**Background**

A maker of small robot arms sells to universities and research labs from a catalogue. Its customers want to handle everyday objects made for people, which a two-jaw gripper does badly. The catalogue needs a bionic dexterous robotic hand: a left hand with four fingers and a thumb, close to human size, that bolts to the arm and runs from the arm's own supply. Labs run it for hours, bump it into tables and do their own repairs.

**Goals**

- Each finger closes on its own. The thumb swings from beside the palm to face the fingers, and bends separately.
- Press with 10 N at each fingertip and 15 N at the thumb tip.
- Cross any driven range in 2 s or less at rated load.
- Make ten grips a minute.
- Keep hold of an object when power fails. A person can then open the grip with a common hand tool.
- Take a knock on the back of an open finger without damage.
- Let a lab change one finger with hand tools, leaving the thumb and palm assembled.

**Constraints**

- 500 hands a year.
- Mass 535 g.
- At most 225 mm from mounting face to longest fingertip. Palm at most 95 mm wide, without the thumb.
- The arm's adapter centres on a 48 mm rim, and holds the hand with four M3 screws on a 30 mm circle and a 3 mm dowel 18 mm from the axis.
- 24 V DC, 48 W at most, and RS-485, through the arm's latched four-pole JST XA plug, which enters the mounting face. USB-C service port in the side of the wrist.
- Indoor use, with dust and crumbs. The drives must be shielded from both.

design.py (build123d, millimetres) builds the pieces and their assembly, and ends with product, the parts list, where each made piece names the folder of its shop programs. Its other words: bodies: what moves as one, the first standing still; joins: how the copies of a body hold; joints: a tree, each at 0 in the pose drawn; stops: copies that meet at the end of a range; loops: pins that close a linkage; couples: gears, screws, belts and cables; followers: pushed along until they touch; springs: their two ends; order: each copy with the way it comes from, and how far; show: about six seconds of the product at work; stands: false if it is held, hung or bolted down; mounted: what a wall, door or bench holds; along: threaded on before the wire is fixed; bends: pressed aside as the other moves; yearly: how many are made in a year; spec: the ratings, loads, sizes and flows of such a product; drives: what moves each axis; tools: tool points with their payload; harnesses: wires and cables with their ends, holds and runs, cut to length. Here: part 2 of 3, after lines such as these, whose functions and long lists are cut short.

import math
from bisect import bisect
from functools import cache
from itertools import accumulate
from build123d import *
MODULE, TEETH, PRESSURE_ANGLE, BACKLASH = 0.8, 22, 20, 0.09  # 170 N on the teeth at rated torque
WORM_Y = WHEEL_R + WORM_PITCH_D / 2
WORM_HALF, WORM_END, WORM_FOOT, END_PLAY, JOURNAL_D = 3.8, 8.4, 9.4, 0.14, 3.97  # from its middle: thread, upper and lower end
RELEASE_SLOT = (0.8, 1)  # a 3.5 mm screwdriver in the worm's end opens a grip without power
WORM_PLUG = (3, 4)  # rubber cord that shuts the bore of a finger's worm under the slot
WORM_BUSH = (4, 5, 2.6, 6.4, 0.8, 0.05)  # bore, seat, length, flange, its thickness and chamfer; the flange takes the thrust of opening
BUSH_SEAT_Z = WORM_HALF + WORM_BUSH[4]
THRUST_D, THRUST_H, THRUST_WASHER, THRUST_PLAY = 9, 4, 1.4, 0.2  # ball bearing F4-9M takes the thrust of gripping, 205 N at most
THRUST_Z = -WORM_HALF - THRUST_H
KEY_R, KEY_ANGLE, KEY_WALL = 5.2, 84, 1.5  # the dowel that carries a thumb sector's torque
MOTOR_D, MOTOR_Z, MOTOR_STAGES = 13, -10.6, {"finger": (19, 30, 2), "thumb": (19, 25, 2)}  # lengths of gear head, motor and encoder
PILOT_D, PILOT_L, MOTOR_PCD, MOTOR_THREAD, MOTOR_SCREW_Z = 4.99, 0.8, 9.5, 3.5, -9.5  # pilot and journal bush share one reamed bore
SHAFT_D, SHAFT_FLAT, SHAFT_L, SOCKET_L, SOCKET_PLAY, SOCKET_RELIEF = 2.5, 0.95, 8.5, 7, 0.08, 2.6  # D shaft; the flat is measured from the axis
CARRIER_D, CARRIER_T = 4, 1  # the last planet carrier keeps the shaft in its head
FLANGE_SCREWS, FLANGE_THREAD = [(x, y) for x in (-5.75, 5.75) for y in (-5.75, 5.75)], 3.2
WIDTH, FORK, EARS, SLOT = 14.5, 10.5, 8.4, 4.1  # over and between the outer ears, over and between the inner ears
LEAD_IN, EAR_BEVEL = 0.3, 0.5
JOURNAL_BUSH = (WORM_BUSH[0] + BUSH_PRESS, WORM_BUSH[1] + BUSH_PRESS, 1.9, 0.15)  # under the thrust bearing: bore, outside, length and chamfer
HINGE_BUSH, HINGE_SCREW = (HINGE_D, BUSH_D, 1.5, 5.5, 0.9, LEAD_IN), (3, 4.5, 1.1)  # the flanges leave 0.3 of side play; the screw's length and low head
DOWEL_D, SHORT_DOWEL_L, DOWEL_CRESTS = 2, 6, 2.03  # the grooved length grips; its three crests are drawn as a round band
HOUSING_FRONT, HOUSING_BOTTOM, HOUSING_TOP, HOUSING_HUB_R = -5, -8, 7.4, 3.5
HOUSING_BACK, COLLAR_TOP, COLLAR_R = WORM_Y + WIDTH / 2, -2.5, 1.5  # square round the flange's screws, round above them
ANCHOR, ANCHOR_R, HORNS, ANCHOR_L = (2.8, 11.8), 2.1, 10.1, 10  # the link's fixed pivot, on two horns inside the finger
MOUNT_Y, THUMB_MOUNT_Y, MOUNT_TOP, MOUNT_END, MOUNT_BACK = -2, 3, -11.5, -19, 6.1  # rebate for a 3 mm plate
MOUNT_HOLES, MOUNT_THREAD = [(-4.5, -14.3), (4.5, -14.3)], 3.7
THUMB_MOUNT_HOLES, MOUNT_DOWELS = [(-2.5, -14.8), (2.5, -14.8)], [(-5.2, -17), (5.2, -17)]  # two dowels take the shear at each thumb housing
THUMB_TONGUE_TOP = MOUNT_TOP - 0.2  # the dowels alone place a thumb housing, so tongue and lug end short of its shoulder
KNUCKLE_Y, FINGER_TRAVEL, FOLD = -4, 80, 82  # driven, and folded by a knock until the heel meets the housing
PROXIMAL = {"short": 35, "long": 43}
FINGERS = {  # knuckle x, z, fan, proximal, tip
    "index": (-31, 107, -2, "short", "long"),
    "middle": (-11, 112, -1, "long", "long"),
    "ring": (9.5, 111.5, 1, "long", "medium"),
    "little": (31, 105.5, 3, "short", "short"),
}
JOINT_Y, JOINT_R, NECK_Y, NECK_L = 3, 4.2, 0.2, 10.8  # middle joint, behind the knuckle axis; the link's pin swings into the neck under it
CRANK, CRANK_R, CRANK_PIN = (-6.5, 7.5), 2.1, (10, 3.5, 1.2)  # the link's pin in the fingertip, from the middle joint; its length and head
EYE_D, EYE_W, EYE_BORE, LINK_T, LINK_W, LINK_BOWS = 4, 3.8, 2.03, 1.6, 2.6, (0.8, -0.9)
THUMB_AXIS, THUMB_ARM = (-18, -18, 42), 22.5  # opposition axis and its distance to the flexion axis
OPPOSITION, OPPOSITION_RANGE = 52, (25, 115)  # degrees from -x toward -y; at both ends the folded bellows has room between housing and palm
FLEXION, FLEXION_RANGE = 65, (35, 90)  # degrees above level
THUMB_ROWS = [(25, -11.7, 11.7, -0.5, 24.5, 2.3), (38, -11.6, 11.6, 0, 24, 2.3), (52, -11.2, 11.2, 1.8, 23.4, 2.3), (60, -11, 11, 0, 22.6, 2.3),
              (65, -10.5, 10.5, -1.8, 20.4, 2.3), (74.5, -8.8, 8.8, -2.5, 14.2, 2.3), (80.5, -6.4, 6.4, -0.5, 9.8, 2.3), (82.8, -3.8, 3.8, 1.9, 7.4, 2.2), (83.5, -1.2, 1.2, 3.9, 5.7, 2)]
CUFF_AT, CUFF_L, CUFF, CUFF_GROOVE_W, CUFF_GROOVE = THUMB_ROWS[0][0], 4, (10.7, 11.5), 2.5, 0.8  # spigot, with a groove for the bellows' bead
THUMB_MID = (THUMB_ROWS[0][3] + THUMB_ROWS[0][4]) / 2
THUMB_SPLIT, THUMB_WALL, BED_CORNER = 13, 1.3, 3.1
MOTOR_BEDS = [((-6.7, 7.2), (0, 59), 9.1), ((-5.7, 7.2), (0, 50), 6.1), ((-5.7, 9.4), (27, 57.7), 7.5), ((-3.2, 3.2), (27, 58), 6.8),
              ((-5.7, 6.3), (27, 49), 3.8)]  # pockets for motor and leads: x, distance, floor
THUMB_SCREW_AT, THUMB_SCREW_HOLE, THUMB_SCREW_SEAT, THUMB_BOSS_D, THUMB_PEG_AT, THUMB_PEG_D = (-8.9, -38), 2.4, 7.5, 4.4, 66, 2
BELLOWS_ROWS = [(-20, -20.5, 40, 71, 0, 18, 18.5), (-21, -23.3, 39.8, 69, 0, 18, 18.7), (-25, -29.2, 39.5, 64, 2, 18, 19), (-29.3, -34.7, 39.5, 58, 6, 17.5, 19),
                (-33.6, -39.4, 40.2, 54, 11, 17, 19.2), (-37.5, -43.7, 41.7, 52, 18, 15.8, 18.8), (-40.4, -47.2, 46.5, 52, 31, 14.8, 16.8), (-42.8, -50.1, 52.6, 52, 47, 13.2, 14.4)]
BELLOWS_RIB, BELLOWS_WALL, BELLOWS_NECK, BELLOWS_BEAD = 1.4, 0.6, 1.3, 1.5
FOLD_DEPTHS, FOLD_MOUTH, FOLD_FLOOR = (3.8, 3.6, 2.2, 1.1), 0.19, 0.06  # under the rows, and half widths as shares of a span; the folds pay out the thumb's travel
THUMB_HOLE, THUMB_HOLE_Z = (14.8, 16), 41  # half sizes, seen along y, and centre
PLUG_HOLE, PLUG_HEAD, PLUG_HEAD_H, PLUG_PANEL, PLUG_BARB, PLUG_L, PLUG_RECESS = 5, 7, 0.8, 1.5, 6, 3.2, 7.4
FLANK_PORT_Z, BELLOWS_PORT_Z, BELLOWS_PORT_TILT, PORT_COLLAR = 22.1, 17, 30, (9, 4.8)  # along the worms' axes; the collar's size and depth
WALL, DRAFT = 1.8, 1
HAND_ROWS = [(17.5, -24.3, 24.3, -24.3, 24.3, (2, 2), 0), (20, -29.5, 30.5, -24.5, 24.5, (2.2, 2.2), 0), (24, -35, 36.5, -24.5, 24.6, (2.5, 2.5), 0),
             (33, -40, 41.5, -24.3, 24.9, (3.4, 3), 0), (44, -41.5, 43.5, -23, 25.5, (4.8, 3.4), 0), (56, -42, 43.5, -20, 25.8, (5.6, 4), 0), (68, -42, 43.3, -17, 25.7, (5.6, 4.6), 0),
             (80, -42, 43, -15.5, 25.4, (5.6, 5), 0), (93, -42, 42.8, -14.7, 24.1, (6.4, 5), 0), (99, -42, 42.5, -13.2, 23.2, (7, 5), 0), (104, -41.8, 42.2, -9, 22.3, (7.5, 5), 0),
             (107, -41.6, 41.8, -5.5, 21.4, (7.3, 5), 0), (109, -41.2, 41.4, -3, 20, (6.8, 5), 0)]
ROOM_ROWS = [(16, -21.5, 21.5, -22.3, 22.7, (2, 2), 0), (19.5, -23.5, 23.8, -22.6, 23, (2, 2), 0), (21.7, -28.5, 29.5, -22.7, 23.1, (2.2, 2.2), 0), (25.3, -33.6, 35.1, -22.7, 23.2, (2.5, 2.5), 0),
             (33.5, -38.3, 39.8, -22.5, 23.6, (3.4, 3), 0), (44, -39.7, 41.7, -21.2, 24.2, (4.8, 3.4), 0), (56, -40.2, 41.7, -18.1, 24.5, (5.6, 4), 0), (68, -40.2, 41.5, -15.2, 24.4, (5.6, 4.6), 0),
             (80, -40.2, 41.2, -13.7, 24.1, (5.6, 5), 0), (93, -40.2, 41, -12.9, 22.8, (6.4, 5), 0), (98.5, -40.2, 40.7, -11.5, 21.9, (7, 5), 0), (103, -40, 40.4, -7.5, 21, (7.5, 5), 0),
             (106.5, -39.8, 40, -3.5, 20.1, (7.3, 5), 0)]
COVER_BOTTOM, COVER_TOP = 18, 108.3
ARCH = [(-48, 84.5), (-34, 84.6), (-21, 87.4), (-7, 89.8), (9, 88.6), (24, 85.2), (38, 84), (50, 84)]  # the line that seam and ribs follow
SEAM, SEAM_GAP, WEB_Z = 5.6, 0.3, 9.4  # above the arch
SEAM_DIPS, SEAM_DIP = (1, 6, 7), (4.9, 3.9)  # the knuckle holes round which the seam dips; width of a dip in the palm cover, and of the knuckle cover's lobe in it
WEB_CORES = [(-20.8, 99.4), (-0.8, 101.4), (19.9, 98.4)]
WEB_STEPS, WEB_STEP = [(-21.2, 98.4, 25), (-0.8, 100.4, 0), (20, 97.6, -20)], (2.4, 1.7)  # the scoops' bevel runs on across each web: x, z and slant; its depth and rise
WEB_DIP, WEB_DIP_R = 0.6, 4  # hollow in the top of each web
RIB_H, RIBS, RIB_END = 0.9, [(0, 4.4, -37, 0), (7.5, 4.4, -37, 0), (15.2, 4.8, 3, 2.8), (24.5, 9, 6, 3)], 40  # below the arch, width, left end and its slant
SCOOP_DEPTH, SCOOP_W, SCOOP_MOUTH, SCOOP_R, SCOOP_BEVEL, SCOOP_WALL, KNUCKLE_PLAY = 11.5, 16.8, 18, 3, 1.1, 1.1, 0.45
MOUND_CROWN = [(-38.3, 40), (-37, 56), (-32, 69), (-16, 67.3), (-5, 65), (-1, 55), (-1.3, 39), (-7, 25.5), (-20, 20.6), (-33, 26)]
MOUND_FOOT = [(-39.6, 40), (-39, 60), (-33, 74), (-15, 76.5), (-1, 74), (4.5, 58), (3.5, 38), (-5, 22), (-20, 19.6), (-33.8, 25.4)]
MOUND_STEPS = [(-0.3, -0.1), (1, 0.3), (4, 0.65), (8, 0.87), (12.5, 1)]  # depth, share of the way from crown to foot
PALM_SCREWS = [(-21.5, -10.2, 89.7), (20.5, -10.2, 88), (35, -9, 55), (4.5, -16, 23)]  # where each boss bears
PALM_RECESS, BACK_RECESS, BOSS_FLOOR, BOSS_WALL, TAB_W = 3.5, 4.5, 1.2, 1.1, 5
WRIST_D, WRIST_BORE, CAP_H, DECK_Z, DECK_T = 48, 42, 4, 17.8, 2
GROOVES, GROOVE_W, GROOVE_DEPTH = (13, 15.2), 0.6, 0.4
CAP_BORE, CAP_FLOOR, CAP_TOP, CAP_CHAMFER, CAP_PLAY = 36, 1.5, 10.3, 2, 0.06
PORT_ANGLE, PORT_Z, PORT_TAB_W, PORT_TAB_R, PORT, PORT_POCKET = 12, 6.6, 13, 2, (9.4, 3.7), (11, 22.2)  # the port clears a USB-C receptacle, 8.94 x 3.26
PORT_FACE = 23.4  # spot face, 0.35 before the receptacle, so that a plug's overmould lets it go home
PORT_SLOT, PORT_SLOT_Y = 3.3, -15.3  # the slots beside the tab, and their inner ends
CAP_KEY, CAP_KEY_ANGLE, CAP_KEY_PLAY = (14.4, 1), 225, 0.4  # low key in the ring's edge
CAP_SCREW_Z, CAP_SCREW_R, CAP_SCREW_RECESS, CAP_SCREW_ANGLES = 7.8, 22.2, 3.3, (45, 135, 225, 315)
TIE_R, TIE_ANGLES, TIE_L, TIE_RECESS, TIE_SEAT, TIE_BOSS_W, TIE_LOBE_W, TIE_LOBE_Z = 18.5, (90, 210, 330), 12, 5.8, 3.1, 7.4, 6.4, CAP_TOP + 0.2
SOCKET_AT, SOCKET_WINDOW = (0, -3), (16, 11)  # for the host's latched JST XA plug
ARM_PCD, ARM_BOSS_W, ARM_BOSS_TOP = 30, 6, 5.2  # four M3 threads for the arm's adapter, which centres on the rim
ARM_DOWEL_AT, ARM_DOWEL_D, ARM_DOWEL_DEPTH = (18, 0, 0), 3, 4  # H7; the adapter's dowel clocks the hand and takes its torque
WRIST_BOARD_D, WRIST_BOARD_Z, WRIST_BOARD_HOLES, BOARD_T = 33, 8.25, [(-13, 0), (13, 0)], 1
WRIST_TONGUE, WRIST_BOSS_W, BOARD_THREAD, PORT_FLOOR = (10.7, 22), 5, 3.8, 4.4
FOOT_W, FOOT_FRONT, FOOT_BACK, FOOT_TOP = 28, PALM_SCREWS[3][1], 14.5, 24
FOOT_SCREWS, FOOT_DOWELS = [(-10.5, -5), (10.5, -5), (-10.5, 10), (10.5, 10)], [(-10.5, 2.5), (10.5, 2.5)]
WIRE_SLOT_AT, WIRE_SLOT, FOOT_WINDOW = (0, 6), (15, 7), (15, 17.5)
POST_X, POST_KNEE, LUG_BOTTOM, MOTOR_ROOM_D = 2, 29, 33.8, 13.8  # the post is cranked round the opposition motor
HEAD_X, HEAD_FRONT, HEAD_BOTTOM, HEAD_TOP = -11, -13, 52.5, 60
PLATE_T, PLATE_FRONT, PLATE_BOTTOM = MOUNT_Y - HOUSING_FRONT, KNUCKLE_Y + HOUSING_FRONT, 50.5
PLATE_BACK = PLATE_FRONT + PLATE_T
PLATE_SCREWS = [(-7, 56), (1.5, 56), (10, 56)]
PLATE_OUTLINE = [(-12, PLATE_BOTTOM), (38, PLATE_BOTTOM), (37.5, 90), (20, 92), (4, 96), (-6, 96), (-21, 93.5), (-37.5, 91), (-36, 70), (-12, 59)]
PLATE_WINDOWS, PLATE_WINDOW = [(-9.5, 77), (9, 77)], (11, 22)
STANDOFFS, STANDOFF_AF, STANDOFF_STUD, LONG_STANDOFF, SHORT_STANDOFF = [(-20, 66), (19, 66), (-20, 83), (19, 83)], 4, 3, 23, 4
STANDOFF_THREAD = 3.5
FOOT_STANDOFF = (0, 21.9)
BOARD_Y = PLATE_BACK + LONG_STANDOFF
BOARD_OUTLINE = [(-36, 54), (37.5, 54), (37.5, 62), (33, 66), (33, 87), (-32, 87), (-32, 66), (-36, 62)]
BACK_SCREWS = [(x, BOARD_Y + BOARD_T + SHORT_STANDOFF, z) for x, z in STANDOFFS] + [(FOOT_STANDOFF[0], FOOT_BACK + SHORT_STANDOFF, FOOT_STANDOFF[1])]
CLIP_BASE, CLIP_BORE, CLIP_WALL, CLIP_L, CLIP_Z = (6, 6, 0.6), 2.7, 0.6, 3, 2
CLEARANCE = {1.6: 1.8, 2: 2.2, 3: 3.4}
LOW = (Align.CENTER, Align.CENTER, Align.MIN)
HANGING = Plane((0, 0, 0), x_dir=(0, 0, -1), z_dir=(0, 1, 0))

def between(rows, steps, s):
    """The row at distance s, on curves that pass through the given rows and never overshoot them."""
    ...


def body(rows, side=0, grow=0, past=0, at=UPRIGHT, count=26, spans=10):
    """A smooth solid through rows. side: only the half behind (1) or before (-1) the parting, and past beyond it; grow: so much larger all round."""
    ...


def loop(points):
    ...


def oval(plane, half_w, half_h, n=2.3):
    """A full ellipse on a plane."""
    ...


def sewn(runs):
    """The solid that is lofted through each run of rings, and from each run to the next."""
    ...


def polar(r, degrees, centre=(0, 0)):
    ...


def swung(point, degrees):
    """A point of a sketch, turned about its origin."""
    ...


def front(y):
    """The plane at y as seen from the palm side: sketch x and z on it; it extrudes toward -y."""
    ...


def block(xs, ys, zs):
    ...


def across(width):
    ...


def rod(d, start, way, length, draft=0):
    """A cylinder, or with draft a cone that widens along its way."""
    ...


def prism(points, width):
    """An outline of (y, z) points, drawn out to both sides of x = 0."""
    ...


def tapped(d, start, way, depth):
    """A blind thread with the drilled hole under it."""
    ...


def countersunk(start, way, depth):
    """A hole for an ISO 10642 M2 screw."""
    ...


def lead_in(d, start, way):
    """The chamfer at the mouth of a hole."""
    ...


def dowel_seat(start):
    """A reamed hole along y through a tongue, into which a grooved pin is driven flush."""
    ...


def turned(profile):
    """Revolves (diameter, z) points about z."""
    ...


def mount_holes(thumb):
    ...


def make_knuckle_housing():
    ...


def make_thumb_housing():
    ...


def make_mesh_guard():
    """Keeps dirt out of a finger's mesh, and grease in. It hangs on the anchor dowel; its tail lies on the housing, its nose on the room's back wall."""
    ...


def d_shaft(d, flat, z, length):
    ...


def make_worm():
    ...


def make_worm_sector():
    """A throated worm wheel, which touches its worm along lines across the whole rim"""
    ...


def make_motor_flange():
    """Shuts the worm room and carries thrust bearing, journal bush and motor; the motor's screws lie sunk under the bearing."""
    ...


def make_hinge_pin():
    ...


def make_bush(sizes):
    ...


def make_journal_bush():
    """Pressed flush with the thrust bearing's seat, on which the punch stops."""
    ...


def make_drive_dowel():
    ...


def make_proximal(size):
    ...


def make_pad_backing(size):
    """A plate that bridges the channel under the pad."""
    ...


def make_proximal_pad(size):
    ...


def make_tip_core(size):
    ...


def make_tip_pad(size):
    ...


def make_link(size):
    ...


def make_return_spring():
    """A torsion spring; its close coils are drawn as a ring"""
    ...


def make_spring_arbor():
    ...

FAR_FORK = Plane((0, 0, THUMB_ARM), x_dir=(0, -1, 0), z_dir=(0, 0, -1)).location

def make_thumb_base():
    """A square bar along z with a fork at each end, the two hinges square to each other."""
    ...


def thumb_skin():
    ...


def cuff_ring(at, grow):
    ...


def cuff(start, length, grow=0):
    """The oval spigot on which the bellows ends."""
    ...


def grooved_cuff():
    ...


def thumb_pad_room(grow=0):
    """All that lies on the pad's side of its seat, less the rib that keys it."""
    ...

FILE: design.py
def make_thumb_body():
    spigot, face, (x, z) = CUFF_AT - CUFF_L, THUMB_MOUNT_Y - PLATE_T, THUMB_SCREW_AT
    with BuildPart() as part:
        add(thumb_skin())
        add(grooved_cuff())
        # Tongue in the housing's rebate
        tongue = prism([(face, THUMB_TONGUE_TOP), (THUMB_MOUNT_Y, THUMB_TONGUE_TOP), (THUMB_MOUNT_Y, MOUNT_END - 0.6), (MOTOR_BEDS[0][2], 0.2 - spigot), (MOTOR_BEDS[0][2], -spigot), (face, -spigot)], WIDTH)
        add(tongue & Solid.make_loft([cuff_ring(spigot, -0.1), cuff_ring(spigot - 10, 5)]))
        add(block((-20, 20), (THUMB_SPLIT, 30), (-100, 0)), mode=Mode.SUBTRACT)
        add(thumb_pad_room(), mode=Mode.SUBTRACT)
        for (x0, x1), (start, end), floor in MOTOR_BEDS:
            with BuildSketch(front(THUMB_SPLIT)):
                with Locations(((x0 + x1) / 2, -(start + end) / 2)):
                    RectangleRounded(x1 - x0, end - start, BED_CORNER)
            extrude(amount=THUMB_SPLIT - floor, mode=Mode.SUBTRACT)
        add([countersunk((u, face, v), (0, 1, 0), PLATE_T) for u, v in THUMB_MOUNT_HOLES], mode=Mode.SUBTRACT)
        add([dowel_seat((u, face, v)) for u, v in MOUNT_DOWELS], mode=Mode.SUBTRACT)
        # The cover's screw lies open in a notch of the far flank, and its peg in a hole
        add(rod(THUMB_SCREW_HOLE, (x, THUMB_SPLIT, z), (0, -1, 0), 20), mode=Mode.SUBTRACT)
        with BuildSketch(front(THUMB_SCREW_SEAT)):
            with Locations((x - 3, z)):
                SlotCenterToCenter(6, THUMB_BOSS_D)
        extrude(amount=20, mode=Mode.SUBTRACT)
        add(rod(THUMB_PEG_D + 0.2, (0, THUMB_SPLIT, -THUMB_PEG_AT), (0, -1, 0), 3), mode=Mode.SUBTRACT)
    return part.part


def thumb_cover_room(wall):
    with BuildPart() as room:
        add(body(THUMB_ROWS[:6], grow=-wall, at=HANGING))
        add(block((-20, 20), (-20, 30), (-CUFF_AT - 2, 0)), mode=Mode.SUBTRACT)
        add(cuff(CUFF_AT - CUFF_L - 1, CUFF_L + 4, -CUFF_GROOVE - 0.8 * wall))
    return room.part


def behind_split(start, end):
    """The cover's side of the thumb between two distances from the hinge, with draft at both."""
    lean = 20 * math.tan(math.radians(DRAFT))
    return prism([(THUMB_SPLIT, -start), (THUMB_SPLIT + 20, -start - lean), (THUMB_SPLIT + 20, lean - end), (THUMB_SPLIT, -end)], 40)


def make_thumb_cover():
    boss = (THUMB_SCREW_AT[0], THUMB_SPLIT, THUMB_SCREW_AT[1])
    with BuildPart() as part:
        add(thumb_skin() & behind_split(CUFF_AT, 100))
        lip, neck = grooved_cuff()
        add([lip & behind_split(CUFF_AT - CUFF_L, CUFF_AT - CUFF_GROOVE_W), neck & behind_split(0, 100)])
        add(thumb_cover_room(THUMB_WALL), mode=Mode.SUBTRACT)
        for d, foot in ((THUMB_BOSS_D, boss), (THUMB_PEG_D, (0, THUMB_SPLIT - 2.5, -THUMB_PEG_AT))):
            add(rod(d, foot, (0, 1, 0), 12, DRAFT) & thumb_cover_room(THUMB_WALL / 3))
        add(rod(1.8, boss, (0, 1, 0), 4.8, -DRAFT), mode=Mode.SUBTRACT)
    return part.part


def make_thumb_pad():
    with BuildPart() as part:
        add(thumb_skin())
        add(thumb_pad_room(), mode=Mode.INTERSECT)
    return part.part


# The opposition housing lies across the palm; the thumb's own housing hangs on the far end of the base.
OPPOSITION_AT = Pos(THUMB_AXIS) * Rot(0, -90, 0)
BASE_AT = OPPOSITION_AT * Rot(OPPOSITION, 0, 0)
THUMB_AT = BASE_AT * FAR_FORK * Rot(-FLEXION, 0, 0)
FLANK_PORT_AT, BELLOWS_PORT_AT = OPPOSITION_AT * Pos(0, WORM_Y, FLANK_PORT_Z), THUMB_AT * Pos(0, WORM_Y, BELLOWS_PORT_Z) * Rot(-BELLOWS_PORT_TILT, 0, 0)


def release_port(out):
    """A plug's hole, and the recess for its head as far as out."""
    return turned([(0, out), (PLUG_RECESS, out), (PLUG_RECESS, 0), (PLUG_HOLE, 0), (PLUG_HOLE, -PLUG_PANEL - 0.3), (0, -PLUG_PANEL - 0.3)])


def mound_y(x):
    """The flat, slanted crown of the ball of the thumb, on which the bellows stands."""
    x0, y0, _, heading, *_ = BELLOWS_ROWS[0]
    return y0 - (x - x0) / math.tan(math.radians(heading))


def hole_ring(grow, depth):
    """The rim of the hole in that crown, at a depth behind its face."""
    points = [(BELLOWS_ROWS[0][0] + polar(THUMB_HOLE[0] + grow, a)[0], THUMB_HOLE_Z + polar(THUMB_HOLE[1] + grow, a)[1]) for a in range(180, 540, 15)]
    return loop([(x, mound_y(x) + depth, z) for x, z in points])


def bellows_wall(inset):
    """Runs of rings from the palm to the thumb: the root, the crown and the fold of each rib, and the elbow. With inset, of the wall's inner face."""
    seam = (THUMB_AT * Pos(0, THUMB_MID, -CUFF_AT + 0.1)).position
    rows = [*BELLOWS_ROWS, (*seam, OPPOSITION, FLEXION, THUMB_ROWS[0][2], THUMB_ROWS[0][4] - THUMB_MID)]
    steps = [0.5] + [1] * (len(rows) - 2)

    def ring(at, rise_by=0, side=0):
        x, y, z, heading, rise, half_w, half_h = between(rows, steps, at)
        (c, s), (level, up), more = polar(1, heading), polar(1, rise), rise_by - inset
        plane = Plane((x, y, z), x_dir=(s, -c, 0), z_dir=(-c * level, -s * level, up))
        return oval(plane.offset(side * inset), half_w + more, half_h + more, 2 + 0.3 * at / sum(steps))

    runs = [[ring(0.3 if inset else 0), ring(steps[0], 0, 0.5)]]
    for k, depth in enumerate(FOLD_DEPTHS):
        start, end = steps[0] + k + FOLD_MOUTH, steps[0] + k + 1
        runs.append([ring(start, BELLOWS_RIB - 0.3, 0.8), ring(end - 0.5, BELLOWS_RIB), ring(end - FOLD_MOUTH, BELLOWS_RIB - 0.3, -0.8)])
        runs.append([ring(end + way * FOLD_FLOOR, -depth, 0.9 * way) for way in (-1, 1)])
    start, end = steps[0] + len(FOLD_DEPTHS) + FOLD_MOUTH, sum(steps) - (1.3 if inset else 0)
    return [*runs, [ring(start + (end - start) * k / 12, 0, 0.8 * (1 - k / 12)) for k in range(13)]]


def bellows_outside():
    """From the bead and the neck, which sit in the palm cover's hole, to the cuff."""
    neck, bead = WALL + 0.05, WALL + 1.15
    return [[hole_ring(BELLOWS_BEAD, bead), hole_ring(BELLOWS_BEAD, neck)], [hole_ring(0, neck), hole_ring(0, 0)], *bellows_wall(0)]


def bellows_inside(past):
    """From the neck to the cuff, whose bead sits tight in the thumb's groove."""
    lip = CUFF_AT - CUFF_GROOVE_W + 0.1
    over, bead = ([THUMB_AT * cuff_ring(at, grow) for at in ends] for grow, ends in ((0.1, (CUFF_AT - CUFF_L - 0.2, lip)), (-CUFF_GROOVE - 0.2, (lip, CUFF_AT - 0.1 + past))))
    return [[hole_ring(-BELLOWS_NECK, WALL + 1.15 + past), hole_ring(-BELLOWS_NECK, -0.7)], *bellows_wall(BELLOWS_WALL), over, bead]


def port_collar():
    """The collar that carries the bellows' port through a fold, and the room in it behind the plug."""
    d, depth = PORT_COLLAR
    return BELLOWS_PORT_AT * rod(d, (0, 0, -depth), (0, 0, 1), depth + PLUG_HEAD_H), BELLOWS_PORT_AT * rod(PLUG_RECESS, (0, 0, -PLUG_PANEL), (0, 0, -1), depth)


def make_bellows():
    collar, room = port_collar()
    with BuildPart() as part:
        add(sewn(bellows_outside()))
        add(sewn(bellows_inside(1)), mode=Mode.SUBTRACT)
        add(collar)
        add(room + BELLOWS_PORT_AT * release_port(3), mode=Mode.SUBTRACT)
    return part.part


# ======== Covers ========

def knuckle_at(finger):
    x, z, fan, *_ = FINGERS[finger]
    return Pos(x, KNUCKLE_Y, z) * Rot(0, fan, 0)


def arch_band(top, bottom, draft=0):
    """All between two copies of the arch, lifted by top and by bottom; with draft it rises toward the palm side."""
    upper, lower = ([Vector(x, 2, z + lift) for x, z in ARCH] for lift in (top, bottom))
    rim = Wire([Edge.make_spline(upper), Edge.make_line(upper[-1], lower[-1]), Edge.make_spline(lower[::-1]), Edge.make_line(lower[0], upper[0])])
    return Solid.extrude(Face(rim), (0, *polar(-45, -draft)))


def cover_ends():
    """Trims the covers at the wrist and between the fingers, with draft to both sides of the parting."""
    lean = 40 * math.tan(math.radians(DRAFT))
    return prism([(0, COVER_BOTTOM), (40, COVER_BOTTOM + lean), (40, COVER_TOP - lean), (0, COVER_TOP), (-40, COVER_TOP - lean), (-40, COVER_BOTTOM + lean)], 120)


def mound(wall):
    """The ball of the thumb, or the room in it."""
    middle, rings = Vector(-19, 45), []
    for depth, share in MOUND_STEPS:
        points = [Vector(a) + (Vector(b) - Vector(a)) * share for a, b in zip(MOUND_CROWN, MOUND_FOOT)]
        points = [p - (p - middle).normalized() * wall * (0.6 + 0.4 * share) for p in points]
        rings.append(loop([(p.X, mound_y(p.X) + wall + depth * (1 - wall / MOUND_STEPS[-1][0]), p.Y) for p in points]))
    return Solid.make_loft(rings)


def before_crown(wall):
    """All that lies in front of the crown's plane, or of the wall behind it."""
    corners = [(x, mound_y(x) + wall) for x in (-50, 10)] + [(10, -50), (-50, -50)]
    return Solid.extrude(Face(Wire.make_polygon(corners)), (0, 0, 100))


def scoop(grow=0):
    """The notch in the palm side through which a finger folds, in its housing's frame."""
    rings = []
    for y in (-20, 10):
        more = grow + (4 - y) * math.tan(math.radians(DRAFT))
        half = [(SCOOP_W / 2 + more, -SCOOP_DEPTH - more), (SCOOP_MOUTH / 2 + more, -2), (SCOOP_MOUTH / 2 + more, 20)]
        face = Face(Wire.make_polygon([(x, y, z) for x, z in half] + [(-x, y, z) for x, z in half[::-1]]))
        rings.append(face.fillet_2d(1 if grow else SCOOP_R, face.vertices().group_by(Axis.Z)[0]).outer_wire())
    return Solid.make_loft(rings, ruled=True)


def knuckle_slot(way, corner=0.5):
    """The opening for a housing in the front (-1) or back (1) cover, in the housing's frame."""
    start, end = -KNUCKLE_Y - way, (HOUSING_BACK if way > 0 else HOUSING_FRONT) + way * KNUCKLE_PLAY
    half = WIDTH / 2 + KNUCKLE_PLAY
    mouth = half + abs(end - start) * math.tan(math.radians(DRAFT))
    face = Face(Wire.make_polygon([(x, y, MOUNT_END - 1) for x, y in ((mouth, start), (half, end), (-half, end), (-mouth, start))]))
    return Solid.extrude(face.fillet_2d(corner, face.vertices().group_by(Axis.Y)[-(way > 0)]), (0, 0, 30))


def wells(screws, way, d, floor):
    """A drafted pin from outside for each screw, ending at floor above the face on which its boss bears."""
    return [rod(d, (x, y + way * floor, z), (0, way, 0), 16, DRAFT) for x, y, z in screws]


@cache
def hand_skin(side):
    return body(HAND_ROWS, side=side, count=36, spans=20) & cover_ends()


@cache
def hand_room(side, grow=0):
    return body(ROOM_ROWS, side=side, grow=grow, past=1, count=36, spans=20)


def palm_room(grow=0):
    with BuildPart() as room:
        add(hand_room(-1, grow))
        add(mound(WALL - grow))
        add(before_crown(WALL - grow), mode=Mode.SUBTRACT)
        with BuildSketch(front(2)):  # flat land behind the release port
            with Locations((FLANK_PORT_AT.position.X + PLUG_PANEL - 0.2 - grow, THUMB_AXIS[2])):
                Rectangle(4, PORT_COLLAR[0] - 2 * grow, align=(Align.MAX, Align.CENTER))
        extrude(amount=13, taper=-DRAFT, mode=Mode.SUBTRACT)
        add(wells(PALM_SCREWS, -1, PALM_RECESS + 2 * (BOSS_WALL - grow), grow), mode=Mode.SUBTRACT)
    return room.part


def palm_y(x, z):
    return hand_skin(-1).find_intersection_points(Axis((x, -40, z), (0, 1, 0)))[0][0].Y


def grip_rib(below, width, left, slant):
    """A flat ridge with sloping flanks, which follows the arch across the palm."""
    arch, sections = Edge.make_spline([Vector(p) for p in ARCH]), []
    for x, z, _ in arch.positions([k / 36 for k in range(37)]):
        if left < x < RIB_END:
            top, bottom = z - below, z - below - width
            corners = [(top + 0.6, 0.4), (top - RIB_H, -RIB_H), (bottom + RIB_H, -RIB_H), (bottom - 0.6, 0.4)]
            lean = slant / width * (RIB_END - x) / (RIB_END - left)
            sections.append(Wire.make_polygon([(u := x + lean * (top - v), palm_y(u, v) + depth, v) for v, depth in corners]))
    return Solid.make_loft(sections)


def seam_dips(d, draft):
    """Rods round the finger screws whose heads would otherwise lie partly behind the palm cover's edge."""
    holes = knuckle_holes()
    return [rod(d, holes[k], (0, -1, 0), 10, draft) for k in SEAM_DIPS]


def make_palm_cover():
    with BuildPart() as part:
        add(hand_skin(-1))
        add([grip_rib(*rib) for rib in RIBS])
        add(mound(0))
        add(before_crown(0), mode=Mode.SUBTRACT)
        add(palm_room(), mode=Mode.SUBTRACT)
        add(arch_band(40, SEAM - SEAM_GAP), mode=Mode.SUBTRACT)
        add(seam_dips(SEAM_DIP[0], DRAFT), mode=Mode.SUBTRACT)
        add(Solid.extrude(Face(hole_ring(0, -4)), (0, 8, 0)), mode=Mode.SUBTRACT)
        add(FLANK_PORT_AT * release_port(3), mode=Mode.SUBTRACT)
        add(wells(PALM_SCREWS, -1, PALM_RECESS, BOSS_FLOOR), mode=Mode.SUBTRACT)
        add([rod(CLEARANCE[1.6], at, (0, -1, 0), 2) for at in PALM_SCREWS], mode=Mode.SUBTRACT)
    return part.part


def knuckle_room():
    with BuildPart() as room:
        add(hand_room(-1))
        add([knuckle_at(f) * scoop(SCOOP_WALL) for f in FINGERS], mode=Mode.SUBTRACT)
        add(arch_band(40, WEB_Z, -DRAFT), mode=Mode.SUBTRACT)
        with BuildSketch(front(PLATE_FRONT)):
            with Locations([(x, z) for x, _, z in PALM_SCREWS[:2]]):
                Rectangle(TAB_W, 12, align=LOW[1:])
        extrude(amount=11, taper=-DRAFT, mode=Mode.SUBTRACT)
        add([knuckle_at(f) * knuckle_slot(-1) for f in FINGERS])
        add([rod(1.8, (x, PLATE_FRONT, z), (0, 1, 0), 10, DRAFT) for x, z in WEB_CORES])
    return room.part


def scoop_bevel(finger):
    """What is cut off a scoop's rim: a wedge that follows the skin, and runs out where the skin turns away."""
    at, corner = knuckle_at(finger), (SCOOP_W / 2 - SCOOP_R + 0.4, SCOOP_R - SCOOP_DEPTH - 0.2)
    half = [((corner[0] / 2, corner[1]), -90), *((corner, a) for a in (-90, -60, -30, -5)), *(((corner[0] + 0.06 * rise, corner[1] + rise), -4) for rise in (2, 4, 6, 8))]
    skin = lambda p: palm_y(min(max(p.X, -39), 39.5), min(p.Z, 104.5))
    sections = []
    for centre, a in [*(((-x, z), 180 - a) for (x, z), a in half[::-1]), *half]:
        inner, outer = ((at * Pos(x, 0, z)).position for x, z in (polar(SCOOP_R + more, a, centre) for more in (-0.4, SCOOP_BEVEL + 0.3)))
        deep, high = skin(inner) + SCOOP_BEVEL + 0.4, skin(outer) - 0.3
        sections.append(Wire.make_polygon([(inner.X, deep, inner.Z), (outer.X, high, outer.Z), (outer.X, -20, outer.Z), (inner.X, -20, inner.Z)]))
    return Solid.make_loft(sections, ruled=True)


def web_step(x, z, slant):
    """What is cut off a web between two scoops: a bevel, and a flat facet above it."""
    y, (depth, rise) = palm_y(x, z), WEB_STEP
    top = (HAND_ROWS[-2][3], HAND_ROWS[-2][0] + 1 - z)
    return Pos(x, 0, z) * Rot(0, -slant, 0) * prism([(y - depth, -rise), (y + depth, rise), top, (y - depth, top[1])], 16) & block((x - 4, x + 4), (-20, 0), (0, 120))


def web_dips(way):
    """The hollows between the fingers, on the palm side (-1) or the back (1)."""
    return [rod(2 * WEB_DIP_R, (x, -way, COVER_TOP + WEB_DIP_R - WEB_DIP), (0, way, 0), 30, DRAFT) for x, *_ in WEB_STEPS]


def make_knuckle_cover():
    with BuildPart() as part:
        add(hand_skin(-1) & arch_band(40, SEAM, DRAFT).fuse(*seam_dips(SEAM_DIP[1], -DRAFT)))
        add(knuckle_room(), mode=Mode.SUBTRACT)
        # Two tabs lie under the palm cover's upper screws; with these out the cover slides up and off, and bares the fingers' screws
        with BuildSketch(front(PLATE_FRONT)):
            with Locations([(x, z) for x, _, z in PALM_SCREWS[:2]]):
                Circle(TAB_W / 2)
                Rectangle(TAB_W, 5, align=LOW[1:])
                Circle(CLEARANCE[1.6] / 2, mode=Mode.SUBTRACT)
        extrude(amount=PLATE_FRONT - PALM_SCREWS[0][1])
        add([knuckle_at(f) * scoop() for f in FINGERS], mode=Mode.SUBTRACT)
        for finger in FINGERS:
            add(scoop_bevel(finger), mode=Mode.SUBTRACT)
        add([web_step(*step) for step in WEB_STEPS], mode=Mode.SUBTRACT)
        add(web_dips(-1), mode=Mode.SUBTRACT)
    return part.part


def back_room(grow=0):
    with BuildPart() as room:
        add(hand_room(1, grow))
        add(Pos(0, 0, -WALL - 0.1) * cover_ends(), mode=Mode.INTERSECT)
        add(wells(BACK_SCREWS, 1, BACK_RECESS + 2 * (BOSS_WALL - grow), grow), mode=Mode.SUBTRACT)
        add([knuckle_at(f) * knuckle_slot(1, COLLAR_R if z + COLLAR_TOP > COVER_TOP - WALL else WIDTH / 2) for f, (_, z, *_) in FINGERS.items()])
    return room.part


def make_back_cover():
    with BuildPart() as part:
        add(hand_skin(1))
        add(back_room(), mode=Mode.SUBTRACT)
        add(web_dips(1), mode=Mode.SUBTRACT)
        add(wells(BACK_SCREWS, 1, BACK_RECESS, BOSS_FLOOR), mode=Mode.SUBTRACT)
        add([rod(CLEARANCE[2], at, (0, 1, 0), 2) for at in BACK_SCREWS], mode=Mode.SUBTRACT)
    return part.part


# ======== Wrist and chassis ========

def on_wrist(points):
    """Points of the hand's frame in that of the wrist, whose port faces -y."""
    return [swung(p, -PORT_ANGLE) for p in points]


def cap_key(side=0, top=0):
    """The room of the cap's key, with play at its sides and on top."""
    return Rot(0, 0, CAP_KEY_ANGLE) * block((CAP_BORE / 2, WRIST_D), across(CAP_KEY[0] + 2 * side), (0, CAP_H + CAP_KEY[1] + top))


def wall_lug(bore, r, width, bottom, top, corner=1.6):
    """A boss at radius r that runs out into the wall of a bore."""
    reach, off = bore / 2 + 0.02 - corner, width / 2 + corner  # of the corners' centres, from the bore's axis and from the lug's
    x = max(math.sqrt(reach ** 2 - off ** 2), r)
    centre = x if x > r else (reach ** 2 - off ** 2 + r ** 2) / (2 * r)
    left, right = (Vector(centre, way * math.sqrt(reach ** 2 - centre ** 2)) for way in (1, -1))
    with BuildPart() as lug:
        with BuildSketch(Plane.XY.offset(bottom)):
            Polygon((x, 0), right, 2 * right, 2 * left, left, align=None)
            SlotCenterPoint((bore, 0), (r, 0), width + 0.02)
            with Locations(left, right):
                Circle(corner, mode=Mode.SUBTRACT)
            Circle(bore / 2 + 0.3, mode=Mode.INTERSECT)
        extrude(amount=top - bottom)
    return lug.part


def tie_holes(z=0):
    return [(*polar(TIE_R, a), z) for a in TIE_ANGLES]


def make_wrist_ring():
    with BuildPart() as part:
        add(turned([(0, DECK_Z), (WRIST_D - 1, DECK_Z), (WRIST_D, DECK_Z - 0.5), (WRIST_D, CAP_H), (WRIST_BORE + 0.8, CAP_H), (WRIST_BORE, CAP_H + 0.4),
                    (WRIST_BORE, DECK_Z - DECK_T), (0, DECK_Z - DECK_T)]))
        add([Rot(0, 0, a) * wall_lug(WRIST_BORE, TIE_R, TIE_LOBE_W, TIE_LOBE_Z, DECK_Z - DECK_T, 3.1) for a in TIE_ANGLES])
        add([rod(3, at, (0, 0, 1), DECK_Z) for at in tie_holes()], mode=Mode.SUBTRACT)
        for z in GROOVES:
            with BuildSketch(Plane.XY.offset(z)):
                Circle(WRIST_D)
                Circle(WRIST_D / 2 - GROOVE_DEPTH, mode=Mode.SUBTRACT)
            extrude(amount=GROOVE_W, mode=Mode.SUBTRACT)
        with BuildSketch(front(0)):
            RectangleRounded(PORT_TAB_W + 0.2, 2 * (CAP_TOP + 0.1), 2.1)
        extrude(amount=WRIST_D, mode=Mode.SUBTRACT)
        add(cap_key(CAP_KEY_PLAY, 0.1), mode=Mode.SUBTRACT)
        with BuildSketch(Plane.XY.offset(DECK_Z)):
            with Locations(on_wrist(FOOT_SCREWS)):
                Circle(CLEARANCE[3] / 2)
            with Locations(on_wrist(FOOT_DOWELS)):
                Circle(EYE_BORE / 2)
            with Locations(on_wrist([WIRE_SLOT_AT])):
                RectangleRounded(*WIRE_SLOT, 2.2, rotation=-PORT_ANGLE)
        extrude(amount=-DECK_T, mode=Mode.SUBTRACT)
        add([lead_in(EYE_BORE, (x, y, DECK_Z), (0, 0, -1)) for x, y in on_wrist(FOOT_DOWELS)], mode=Mode.SUBTRACT)
        for a in CAP_SCREW_ANGLES:
            seat, out = (*polar(CAP_SCREW_R, a), CAP_SCREW_Z), Vector(polar(1, a))
            add([rod(CAP_SCREW_RECESS, seat, out, 3), rod(CLEARANCE[1.6], seat, -out, 3)], mode=Mode.SUBTRACT)
    return part.part


def arm_holes():
    return [(*polar(ARM_PCD / 2, a), 0) for a in CAP_SCREW_ANGLES]

def make_wrist_cap():
    spigot = WRIST_BORE - CAP_PLAY
    with BuildPart() as part:
        Cylinder(spigot / 2, CAP_TOP, align=LOW)
        add(cap_key())
        add(block(across(PORT_TAB_W + 2 * PORT_SLOT), (-WRIST_D, 0), (0, CAP_TOP)), mode=Mode.SUBTRACT)
        with BuildSketch(front(-CAP_BORE / 2 + 2)):
            with Locations((0, 1)):
                RectangleRounded(PORT_TAB_W, CAP_TOP - 1, PORT_TAB_R, align=LOW[1:])
        extrude(amount=10)
        Cylinder(WRIST_D / 2, CAP_H, align=LOW)
        add(turned([(0, 0), (WRIST_D - 2 * CAP_CHAMFER, 0), (WRIST_D, CAP_CHAMFER), (WRIST_D, CAP_TOP), (0, CAP_TOP)]), mode=Mode.INTERSECT)
        add(block(across(WRIST_D), (-WRIST_D, -PORT_FACE), (0, CAP_TOP)), mode=Mode.SUBTRACT)
        # Room for the wrist board, which lies on two ledges, over four bosses for the arm's screws
        add(rod(CAP_BORE, (0, 0, CAP_FLOOR), (0, 0, 1), CAP_TOP), mode=Mode.SUBTRACT)
        add([Rot(0, 0, a) * wall_lug(CAP_BORE, WRIST_BOARD_HOLES[1][0], WRIST_BOSS_W, CAP_FLOOR, WRIST_BOARD_Z) for a in (0, 180)])
        add([Rot(0, 0, a) * wall_lug(CAP_BORE, ARM_PCD / 2, ARM_BOSS_W, CAP_FLOOR, ARM_BOSS_TOP) for a in CAP_SCREW_ANGLES])
        add([Rot(0, 0, a) * wall_lug(CAP_BORE, TIE_R - 1, TIE_BOSS_W, CAP_FLOOR, ARM_BOSS_TOP) for a in TIE_ANGLES])
        add([rod(PORT_SLOT, (x, PORT_SLOT_Y, CAP_H), (0, 0, 1), CAP_TOP) for x in across(PORT_TAB_W + PORT_SLOT)], mode=Mode.SUBTRACT)
        add([rod(CLEARANCE[3], at, (0, 0, 1), CAP_TOP) + rod(TIE_RECESS, at, (0, 0, 1), TIE_SEAT) for at in tie_holes()], mode=Mode.SUBTRACT)
        add([rod(3, at, (0, 0, 1), ARM_BOSS_TOP) for at in arm_holes()], mode=Mode.SUBTRACT)
        add([rod(ARM_DOWEL_D, ARM_DOWEL_AT, (0, 0, 1), ARM_DOWEL_DEPTH), rod(ARM_DOWEL_D - 0.2, ARM_DOWEL_AT, (0, 0, 1), ARM_DOWEL_DEPTH + 0.6),
             lead_in(ARM_DOWEL_D, ARM_DOWEL_AT, (0, 0, 1))], mode=Mode.SUBTRACT)
        with BuildSketch(Plane.XY.offset(PORT_FLOOR)):
            RectangleRounded(PORT_POCKET[0], PORT_POCKET[1], 1.3, align=(Align.CENTER, Align.MAX))
        extrude(amount=CAP_TOP, mode=Mode.SUBTRACT)
        with BuildSketch(front(0)):
            with Locations((0, PORT_Z)):
                RectangleRounded(*PORT, 1.4)
        extrude(amount=WRIST_D, mode=Mode.SUBTRACT)
        with BuildSketch():
            with Locations(SOCKET_AT):
                RectangleRounded(*SOCKET_WINDOW, 1.6)
        extrude(amount=CAP_FLOOR, mode=Mode.SUBTRACT)
        add([tapped(2, (x, y, WRIST_BOARD_Z), (0, 0, -1), BOARD_THREAD) for x, y in WRIST_BOARD_HOLES], mode=Mode.SUBTRACT)
        add([rod(1.6, (*polar(CAP_BORE / 2 - 1, a), CAP_SCREW_Z), polar(1, a), 6) for a in CAP_SCREW_ANGLES], mode=Mode.SUBTRACT)
    return part.part


def lug_holes(holes):
    return [(OPPOSITION_AT * Pos(x, THUMB_MOUNT_Y - PLATE_T, z)).position for x, z in holes]


def make_heel_block():
    """Stands on the wrist, and carries the opposition drive and the palm plate."""
    x, y, z = THUMB_AXIS
    with BuildPart() as part:
        with BuildSketch(Plane.YZ) as side:
            root = (PLATE_FRONT, FOOT_TOP)
            Polygon((FOOT_FRONT, DECK_Z), (FOOT_BACK, DECK_Z), (FOOT_BACK, FOOT_TOP), root, (PLATE_FRONT, z), (PLATE_BACK, z), (PLATE_BACK, PLATE_BOTTOM),
                    (PLATE_FRONT, PLATE_BOTTOM), (PLATE_FRONT, HEAD_TOP), (HEAD_FRONT, HEAD_TOP), (y, HEAD_BOTTOM), (y, LUG_BOTTOM), (FOOT_FRONT, POST_KNEE), align=None)
            fillet(side.vertices().sort_by_distance(root)[0], 5.1)
            with Locations((y + WORM_Y, z)):
                Circle(MOTOR_ROOM_D / 2, mode=Mode.SUBTRACT)
        extrude(amount=FOOT_W / 2, both=True)
        with BuildSketch(front(FOOT_BACK)):
            Polygon((-FOOT_W, FOOT_TOP), (POST_X, FOOT_TOP), (POST_X, HEAD_BOTTOM), (HEAD_X, HEAD_BOTTOM), (HEAD_X, HEAD_TOP), (-FOOT_W, HEAD_TOP), align=None)
        extrude(amount=40, mode=Mode.SUBTRACT)
        # Lug in the rebate of the opposition housing
        with BuildSketch(Plane.YZ.offset(POST_X)):
            face = y + THUMB_MOUNT_Y
            Polygon((y, LUG_BOTTOM), (face, LUG_BOTTOM), (face, HEAD_BOTTOM - 2), (face + 2, HEAD_BOTTOM), (y, HEAD_BOTTOM), align=None)
        extrude(amount=x - THUMB_TONGUE_TOP - POST_X)
        add([countersunk(at, (0, 1, 0), PLATE_T) for at in lug_holes(THUMB_MOUNT_HOLES)], mode=Mode.SUBTRACT)
        add([dowel_seat(at) for at in lug_holes(MOUNT_DOWELS)], mode=Mode.SUBTRACT)
        with BuildSketch(Plane.XY.offset(DECK_Z)):
            with Locations(FOOT_SCREWS):
                Circle(1.5)
            with Locations(FOOT_DOWELS):
                Circle(DOWEL_D / 2)
            with Locations((0, WIRE_SLOT_AT[1] + (WIRE_SLOT[1] - FOOT_WINDOW[1]) / 2)):
                RectangleRounded(*FOOT_WINDOW, 2.2)
        extrude(amount=FOOT_TOP + 4 - DECK_Z, mode=Mode.SUBTRACT)
        add([rod(3, (u, PLATE_FRONT, v), (0, -1, 0), 10) for u, v in PLATE_SCREWS], mode=Mode.SUBTRACT)
        add(rod(2, (FOOT_STANDOFF[0], FOOT_BACK, FOOT_STANDOFF[1]), (0, -1, 0), 6), mode=Mode.SUBTRACT)
        add(tapped(1.6, PALM_SCREWS[3], (0, 1, 0), 4.5), mode=Mode.SUBTRACT)
    return part.part


def knuckle_holes():
    return [(knuckle_at(f) * Pos(x, HOUSING_FRONT, z)).position for f in FINGERS for x, z in MOUNT_HOLES]


def make_palm_plate():
    """Has a tab for the rebate of each knuckle housing."""
    with BuildPart() as part:
        with BuildSketch(front(PLATE_BACK)):
            Polygon(*PLATE_OUTLINE, align=None)
            for x, z, fan, *_ in FINGERS.values():
                with Locations(Pos(x, z) * Rot(0, 0, -fan) * Pos(0, MOUNT_TOP)):
                    Rectangle(WIDTH, 12, align=(Align.CENTER, Align.MAX))
            with Locations(PLATE_WINDOWS):
                RectangleRounded(*PLATE_WINDOW, 4, mode=Mode.SUBTRACT)
            for holes, d in ((PLATE_SCREWS, CLEARANCE[3]), (STANDOFFS, 2), ([(x, z) for x, _, z in PALM_SCREWS[:3]], 1.6)):
                with Locations(holes):
                    Circle(d / 2, mode=Mode.SUBTRACT)
        extrude(amount=PLATE_T)
        add([countersunk(at, (0, 1, 0), PLATE_T) for at in knuckle_holes()], mode=Mode.SUBTRACT)
    return part.part


def make_main_board():
    """Seen from the back of the hand, so its x runs against the hand's."""
    with BuildPart() as part:
        with BuildSketch():
            Polygon(*[(-x, z) for x, z in BOARD_OUTLINE[::-1]], align=None)
            with Locations([(-x, z) for x, z in STANDOFFS]):
                Circle(CLEARANCE[2] / 2, mode=Mode.SUBTRACT)
        extrude(amount=BOARD_T)
    return part.part


def make_wrist_board():
    """Lies with its parts downward."""
    with BuildPart() as part:
        with BuildSketch():
            Circle(WRIST_BOARD_D / 2)
            Rectangle(*WRIST_TONGUE, align=(Align.CENTER, Align.MAX))
            with Locations(WRIST_BOARD_HOLES):
                Circle(CLEARANCE[2] / 2, mode=Mode.SUBTRACT)
        extrude(amount=BOARD_T)
        fillet(part.edges().filter_by(Axis.Z).filter_by(lambda e: e.center().Y < -5), 1.2)
    return part.part


# ======== Bought parts ========

def make_gear_motor(size):
    """Coreless motor with its planetary head and Hall encoder; the head has a pilot and two tapped holes."""
    with BuildPart() as part:
        Cylinder(MOTOR_D / 2, sum(MOTOR_STAGES[size]), align=(Align.CENTER, Align.CENTER, Align.MAX))
        Cylinder(PILOT_D / 2, PILOT_L, align=LOW)
        rims = part.edges().filter_by(GeomType.CIRCLE).sort_by(Axis.Z)
        chamfer([rims[0], rims[-1]], 0.2)
        Cylinder(SHAFT_D / 2 + 0.02, PILOT_L, align=LOW, mode=Mode.SUBTRACT)
        Cylinder(CARRIER_D / 2 + 0.1, CARRIER_T + 0.06, mode=Mode.SUBTRACT)
        add([rod(1.6, (x, 0, 0), (0, 0, -1), MOTOR_THREAD) for x in across(MOTOR_PCD)], mode=Mode.SUBTRACT)
        for z in accumulate(MOTOR_STAGES[size][:2]):  # seams between head, motor and encoder
            add(turned([(MOTOR_D - 0.4, -z), (MOTOR_D + 0.2, 0.3 - z), (MOTOR_D + 0.2, -0.3 - z)]), mode=Mode.SUBTRACT)
    return part.part


def make_motor_shaft():
    with BuildPart() as part:
        Cylinder(CARRIER_D / 2, CARRIER_T)
        Cylinder(SHAFT_D / 2, PILOT_L + 0.2, align=LOW)
        add(d_shaft(SHAFT_D, SHAFT_FLAT, 0, SHAFT_L))
    return part.part


def make_thrust_bearing():
    """The housing washer with its caged balls, which are drawn as a ring"""
    bore = WORM_BUSH[0] + THRUST_PLAY
    with BuildPart() as part:
        Cylinder(THRUST_D / 2, THRUST_WASHER, align=LOW)
        Cylinder(THRUST_D / 2 - LEAD_IN, THRUST_H - THRUST_WASHER, align=LOW)
        Hole(bore / 2)
    return part.part


def make_thrust_washer():
    """The same bearing's shaft washer."""
    with BuildPart() as part:
        with Locations((0, 0, THRUST_H - THRUST_WASHER)):
            Cylinder((THRUST_D - THRUST_PLAY) / 2, THRUST_WASHER, align=LOW)
        Hole(WORM_BUSH[0] / 2)
    return part.part


def make_worm_plug():
    d, length = WORM_PLUG
    with BuildPart() as part:
        Cylinder(d / 2, length, align=(Align.CENTER, Align.CENTER, Align.MAX))
    return part.part


def make_release_plug():
    with BuildPart() as part:
        add(turned([(0, PLUG_HEAD_H), (PLUG_HEAD - 1, PLUG_HEAD_H), (PLUG_HEAD, LEAD_IN), (PLUG_HEAD, 0), (PLUG_HOLE, 0), (PLUG_HOLE, -PLUG_PANEL), (PLUG_BARB, -PLUG_PANEL),
                    (PLUG_HOLE - 1, -PLUG_L), (0, -PLUG_L)]))
    return part.part


def make_dowel(length):
    with BuildPart() as part:
        Cylinder(DOWEL_D / 2, length, align=LOW)
        add(rod(DOWEL_CRESTS, (0, 0, length), (0, 0, -1), length / 4))
        rims = part.edges().filter_by(GeomType.CIRCLE).sort_by(Axis.Z)
        chamfer([rims[0], rims[-1]], 0.25)
    return part.part


def make_tip_pin():
    """Round-headed, and grooved under its head only."""
    length, head, height = CRANK_PIN
    with BuildPart() as part:
        Cylinder(head / 2, height, align=LOW)
        fillet(part.edges().sort_by(Axis.Z)[-1], 0.9 * height)
        add(turned([(0, 0), (DOWEL_CRESTS, 0), (DOWEL_CRESTS, -2), (DOWEL_D, -2.1), (DOWEL_D, LEAD_IN - length), (DOWEL_D - 2 * LEAD_IN, -length), (0, -length)]))
    return part.part


def make_cap_screw(d, length, head, key):
    with BuildPart() as part:
        Cylinder(head / 2, d, align=LOW)
        add(rod(d, (0, 0, 0), (0, 0, -1), length))
        with BuildSketch(Plane.XY.offset(d)):
            RegularPolygon(key / 2, 6, major_radius=False)
        extrude(amount=-0.55 * d, mode=Mode.SUBTRACT)
    return part.part


def make_hinge_screw():
    length, head, height = HINGE_SCREW
    with BuildPart() as part:
        Cylinder(head / 2, height, align=LOW)
        fillet(part.edges().sort_by(Axis.Z)[-1], 0.7 * height)
        add(rod(2, (0, 0, 0), (0, 0, -1), length))
        with BuildSketch(Plane.XY.offset(height)):
            RegularPolygon(0.65, 6, major_radius=False)
        extrude(amount=-0.9, mode=Mode.SUBTRACT)
    return part.part


def make_pan_screw(d, length, head, height):
    with BuildPart() as part:
        Cylinder(head / 2, height, align=LOW)
        fillet(part.edges().sort_by(Axis.Z)[-1], 0.6 * height)
        add(rod(d, (0, 0, 0), (0, 0, -1), length))
        with BuildSketch(Plane.XY.offset(height)):
            Rectangle(d, 0.5)
            Rectangle(0.5, d)
        extrude(amount=-1, mode=Mode.SUBTRACT)
    return part.part


def make_countersunk_screw(d, length):
    with BuildPart() as part:
        add(turned([(0, 0), (2.24 * d, 0), (d, -0.62 * d), (d, -length), (0, -length)]))
        with BuildSketch():
            RegularPolygon(0.65, 6, major_radius=False)
        extrude(amount=-0.9, mode=Mode.SUBTRACT)
    return part.part


def make_standoff(length):
    with BuildPart() as part:
        with BuildSketch():
            RegularPolygon(STANDOFF_AF / 2, 6, major_radius=False)
        extrude(amount=length)
        add(rod(2, (0, 0, 0), (0, 0, -1), STANDOFF_STUD))
        add(rod(2, (0, 0, length), (0, 0, -1), STANDOFF_THREAD), mode=Mode.SUBTRACT)
    return part.part


def make_cable_clip():
    """Base and sprung jaws, drawn closed on the bundle"""
    with BuildPart() as part:
        Box(*CLIP_BASE, align=LOW)
        with BuildSketch(Plane.XZ):
            with Locations((0, CLIP_Z)):
                Circle(CLIP_BORE / 2 + CLIP_WALL)
                Circle(CLIP_BORE / 2, mode=Mode.SUBTRACT)
                Rectangle(0.5, CLIP_BORE, align=LOW[1:], mode=Mode.SUBTRACT)
        extrude(amount=CLIP_L / 2, both=True)
    return part.part


# ======== Places ========

def facing(at, out):
    """For a screw or standoff at a point, its head toward out."""
    return Plane(at, z_dir=out).location


def spot(place, x=0, y=0, z=0):
    return [round(v, 3) for v in (place * Pos(x, y, z)).position]


def aim(place, x=0, y=0, z=0):
    return [round(v, 5) for v in (place * Pos(x, y, z)).position - place.position]


DRIVES = {**{f: knuckle_at(f) for f in FINGERS}, "thumb opposition": OPPOSITION_AT, "thumb flexion": THUMB_AT}
TURNED = {**dict.fromkeys(FINGERS, 0), "thumb opposition": OPPOSITION - OPPOSITION_RANGE[0], "thumb flexion": FLEXION - FLEXION_RANGE[0]}
MOTOR_SIZE = {name: "finger" if name in FINGERS else "thumb" for name in DRIVES}
MOUNT_FACE = {name: (MOUNT_Y if name in FINGERS else THUMB_MOUNT_Y) - PLATE_T for name in DRIVES}
TIP_AT = {f: DRIVES[f] * Pos(0, JOINT_Y, PROXIMAL[FINGERS[f][3]]) for f in FINGERS}
HINGES = [*DRIVES.values(), *TIP_AT.values()]
WORM_AT = [at * Pos(0, WORM_Y, 0) * Rot(0, 0, -TEETH * TURNED[name]) for name, at in DRIVES.items()]
SECTOR_AT = [at * Rot(TURNED[name], 0, 0) * Plane.YZ.location for name, at in DRIVES.items()]
CLIPS_AT = [OPPOSITION_AT * Plane((WIDTH / 2, 10, 2), x_dir=(0, 0, -1), z_dir=(1, 0, 0)).location, THUMB_AT * Pos(WIDTH / 2, 7.5, -5) * Plane.YZ.location]
WRIST_AT = Rot(0, 0, PORT_ANGLE)
MAIN_BOARD_AT = Plane((0, BOARD_Y, 0), x_dir=(-1, 0, 0), z_dir=(0, 1, 0)).location
WRIST_BOARD_AT = WRIST_AT * Pos(0, 0, WRIST_BOARD_Z + BOARD_T) * Rot(0, 180, 0)


def copies(piece, places):
    return [place * piece for place in places]


def on_worm_axis(z):
    return [at * Pos(0, WORM_Y, z) for at in DRIVES.values()]


def round_worm_axis(places, z, way):
    """For screws along each worm's axis, their heads up (1) or down (-1)."""
    return [at * facing((x, y, 0), (0, 0, way)) for at in on_worm_axis(z) for x, y in places]


def proximal_places(size):
    return [DRIVES[f] for f in FINGERS if FINGERS[f][3] == size]


def tip_places(size):
    return [TIP_AT[f] for f in FINGERS if FINGERS[f][4] == size]


if __name__ == "__main__":
    pan_screw, small_screw, frame_screw = make_pan_screw(2, 4, 4, 1.6), make_cap_screw(1.6, 5, 3, 1.5), make_cap_screw(3, 8, 5.5, 2.5)
    assembly = Compound(children=[
        WRIST_AT * make_wrist_ring(),  # Wrist ring-1
        WRIST_AT * make_wrist_cap(),  # Wrist cap-1
        Pos() * make_heel_block(),  # Heel block-1
        Pos() * make_palm_plate(),  # Palm plate-1
        Pos() * make_palm_cover(),  # Palm cover-1
        Pos() * make_knuckle_cover(),  # Knuckle cover-1
        Pos() * make_back_cover(),  # Back cover-1
        Pos() * make_bellows(),  # Bellows-1
        BASE_AT * make_thumb_base(),  # Thumb base-1
        THUMB_AT * make_thumb_body(),  # Thumb body-1
        THUMB_AT * make_thumb_cover(),  # Thumb cover-1
        THUMB_AT * make_thumb_pad(),  # Thumb pad-1
        MAIN_BOARD_AT * make_main_board(),  # Main board-1
        WRIST_BOARD_AT * make_wrist_board(),  # Wrist board-1
        *copies(make_proximal("short"), proximal_places("short")),  # Short proximal
        *copies(make_proximal("long"), proximal_places("long")),  # Long proximal
        *copies(make_proximal_pad("short"), proximal_places("short")),  # Short proximal pad
        *copies(make_proximal_pad("long"), proximal_places("long")),  # Long proximal pad
        *copies(make_pad_backing("short"), proximal_places("short")),  # Short pad backing
        *copies(make_pad_backing("long"), proximal_places("long")),  # Long pad backing
        *copies(make_link("short"), proximal_places("short")),  # Short link
        *copies(make_link("long"), proximal_places("long")),  # Long link
        *copies(make_tip_core("long"), tip_places("long")),  # Long tip core
        *copies(make_tip_core("medium"), tip_places("medium")),  # Medium tip core
        *copies(make_tip_core("short"), tip_places("short")),  # Short tip core
        *copies(make_tip_pad("long"), tip_places("long")),  # Long tip pad
        *copies(make_tip_pad("medium"), tip_places("medium")),  # Medium tip pad
        *copies(make_tip_pad("short"), tip_places("short")),  # Short tip pad
        *copies(make_return_spring(), TIP_AT.values()),  # Return spring
        *copies(make_spring_arbor(), [at * Plane.YZ.location for at in TIP_AT.values()]),  # Spring arbor
        *copies(make_knuckle_housing(), [DRIVES[f] for f in FINGERS]),  # Knuckle housing
        *copies(make_thumb_housing(), [OPPOSITION_AT, THUMB_AT]),  # Thumb housing
        *copies(make_worm(), WORM_AT),  # Worm
        *copies(make_worm_sector(), SECTOR_AT),  # Worm sector
        *copies(make_mesh_guard(), [DRIVES[f] for f in FINGERS]),  # Mesh guard
        *copies(make_worm_plug(), [at * Pos(0, 0, WORM_END - RELEASE_SLOT[1]) for at in WORM_AT[:4]]),  # Worm plug
        *copies(make_bush(WORM_BUSH), on_worm_axis(BUSH_SEAT_Z)),  # Worm bush
        *copies(make_journal_bush(), on_worm_axis(THRUST_Z - JOURNAL_BUSH[2] / 2)),  # Journal bush
        *copies(make_thrust_bearing(), on_worm_axis(THRUST_Z)),  # Thrust bearing
        *copies(make_thrust_washer(), on_worm_axis(THRUST_Z)),  # Thrust washer
        *copies(make_motor_flange(), on_worm_axis(0)),  # Motor flange
        *copies(make_gear_motor("finger"), on_worm_axis(MOTOR_Z)[:4]),  # Gear motor
        *copies(make_motor_shaft(), [at * Pos(0, 0, MOTOR_Z) for at in WORM_AT[:4]]),  # Motor shaft
        *copies(make_gear_motor("thumb"), on_worm_axis(MOTOR_Z)[4:]),  # Thumb gear motor
        *copies(make_motor_shaft(), [at * Pos(0, 0, MOTOR_Z) for at in WORM_AT[4:]]),  # Thumb motor shaft
        *copies(make_cap_screw(1.6, 4, 3, 1.5), round_worm_axis([(x, 0) for x in across(MOTOR_PCD)], MOTOR_SCREW_Z, 1)),  # Motor screw
        *copies(small_screw, round_worm_axis(FLANGE_SCREWS, MOTOR_Z, -1)),  # Flange screw
        *copies(make_hinge_pin(), [at * Plane.YZ.location for at in HINGES]),  # Hinge pin
        *copies(make_bush(HINGE_BUSH), [at * facing((way * EARS / 2, 0, 0), (-way, 0, 0)) for at in HINGES for way in (-1, 1)]),  # Flanged bush
        *copies(make_hinge_screw(), [at * facing((way * WIDTH / 2, 0, 0), (way, 0, 0)) for at in HINGES for way in (-1, 1)]),  # Hinge screw
        *copies(make_drive_dowel(), [at * facing((*polar(KEY_R, KEY_ANGLE), EARS / 2), (0, 0, -1)) for at in SECTOR_AT[-2:]]),  # Drive dowel
        *copies(make_dowel(ANCHOR_L), [DRIVES[f] * facing((HORNS / 2 - ANCHOR_L, *ANCHOR), (1, 0, 0)) for f in FINGERS]),  # Anchor dowel
        *copies(make_tip_pin(), [at * facing((-EARS / 2, *CRANK), (-1, 0, 0)) for at in TIP_AT.values()]),  # Tip pin
        *copies(make_dowel(SHORT_DOWEL_L), [Pos(x, y, DECK_Z - 2.5) for x, y in FOOT_DOWELS]),  # Wrist dowel
        *copies(make_dowel(SHORT_DOWEL_L), [at * facing((x, THUMB_MOUNT_Y - PLATE_T + SHORT_DOWEL_L, z), (0, -1, 0)) for at in (OPPOSITION_AT, THUMB_AT) for x, z in MOUNT_DOWELS]),  # Mount dowel
        *copies(make_countersunk_screw(2, 6), [at * facing((x, MOUNT_FACE[name], z), (0, -1, 0)) for name, at in DRIVES.items() for x, z in mount_holes(name not in FINGERS)]),  # Housing screw
        *copies(frame_screw, [facing((x, y, DECK_Z - DECK_T), (0, 0, -1)) for x, y in FOOT_SCREWS]),  # Wrist screw
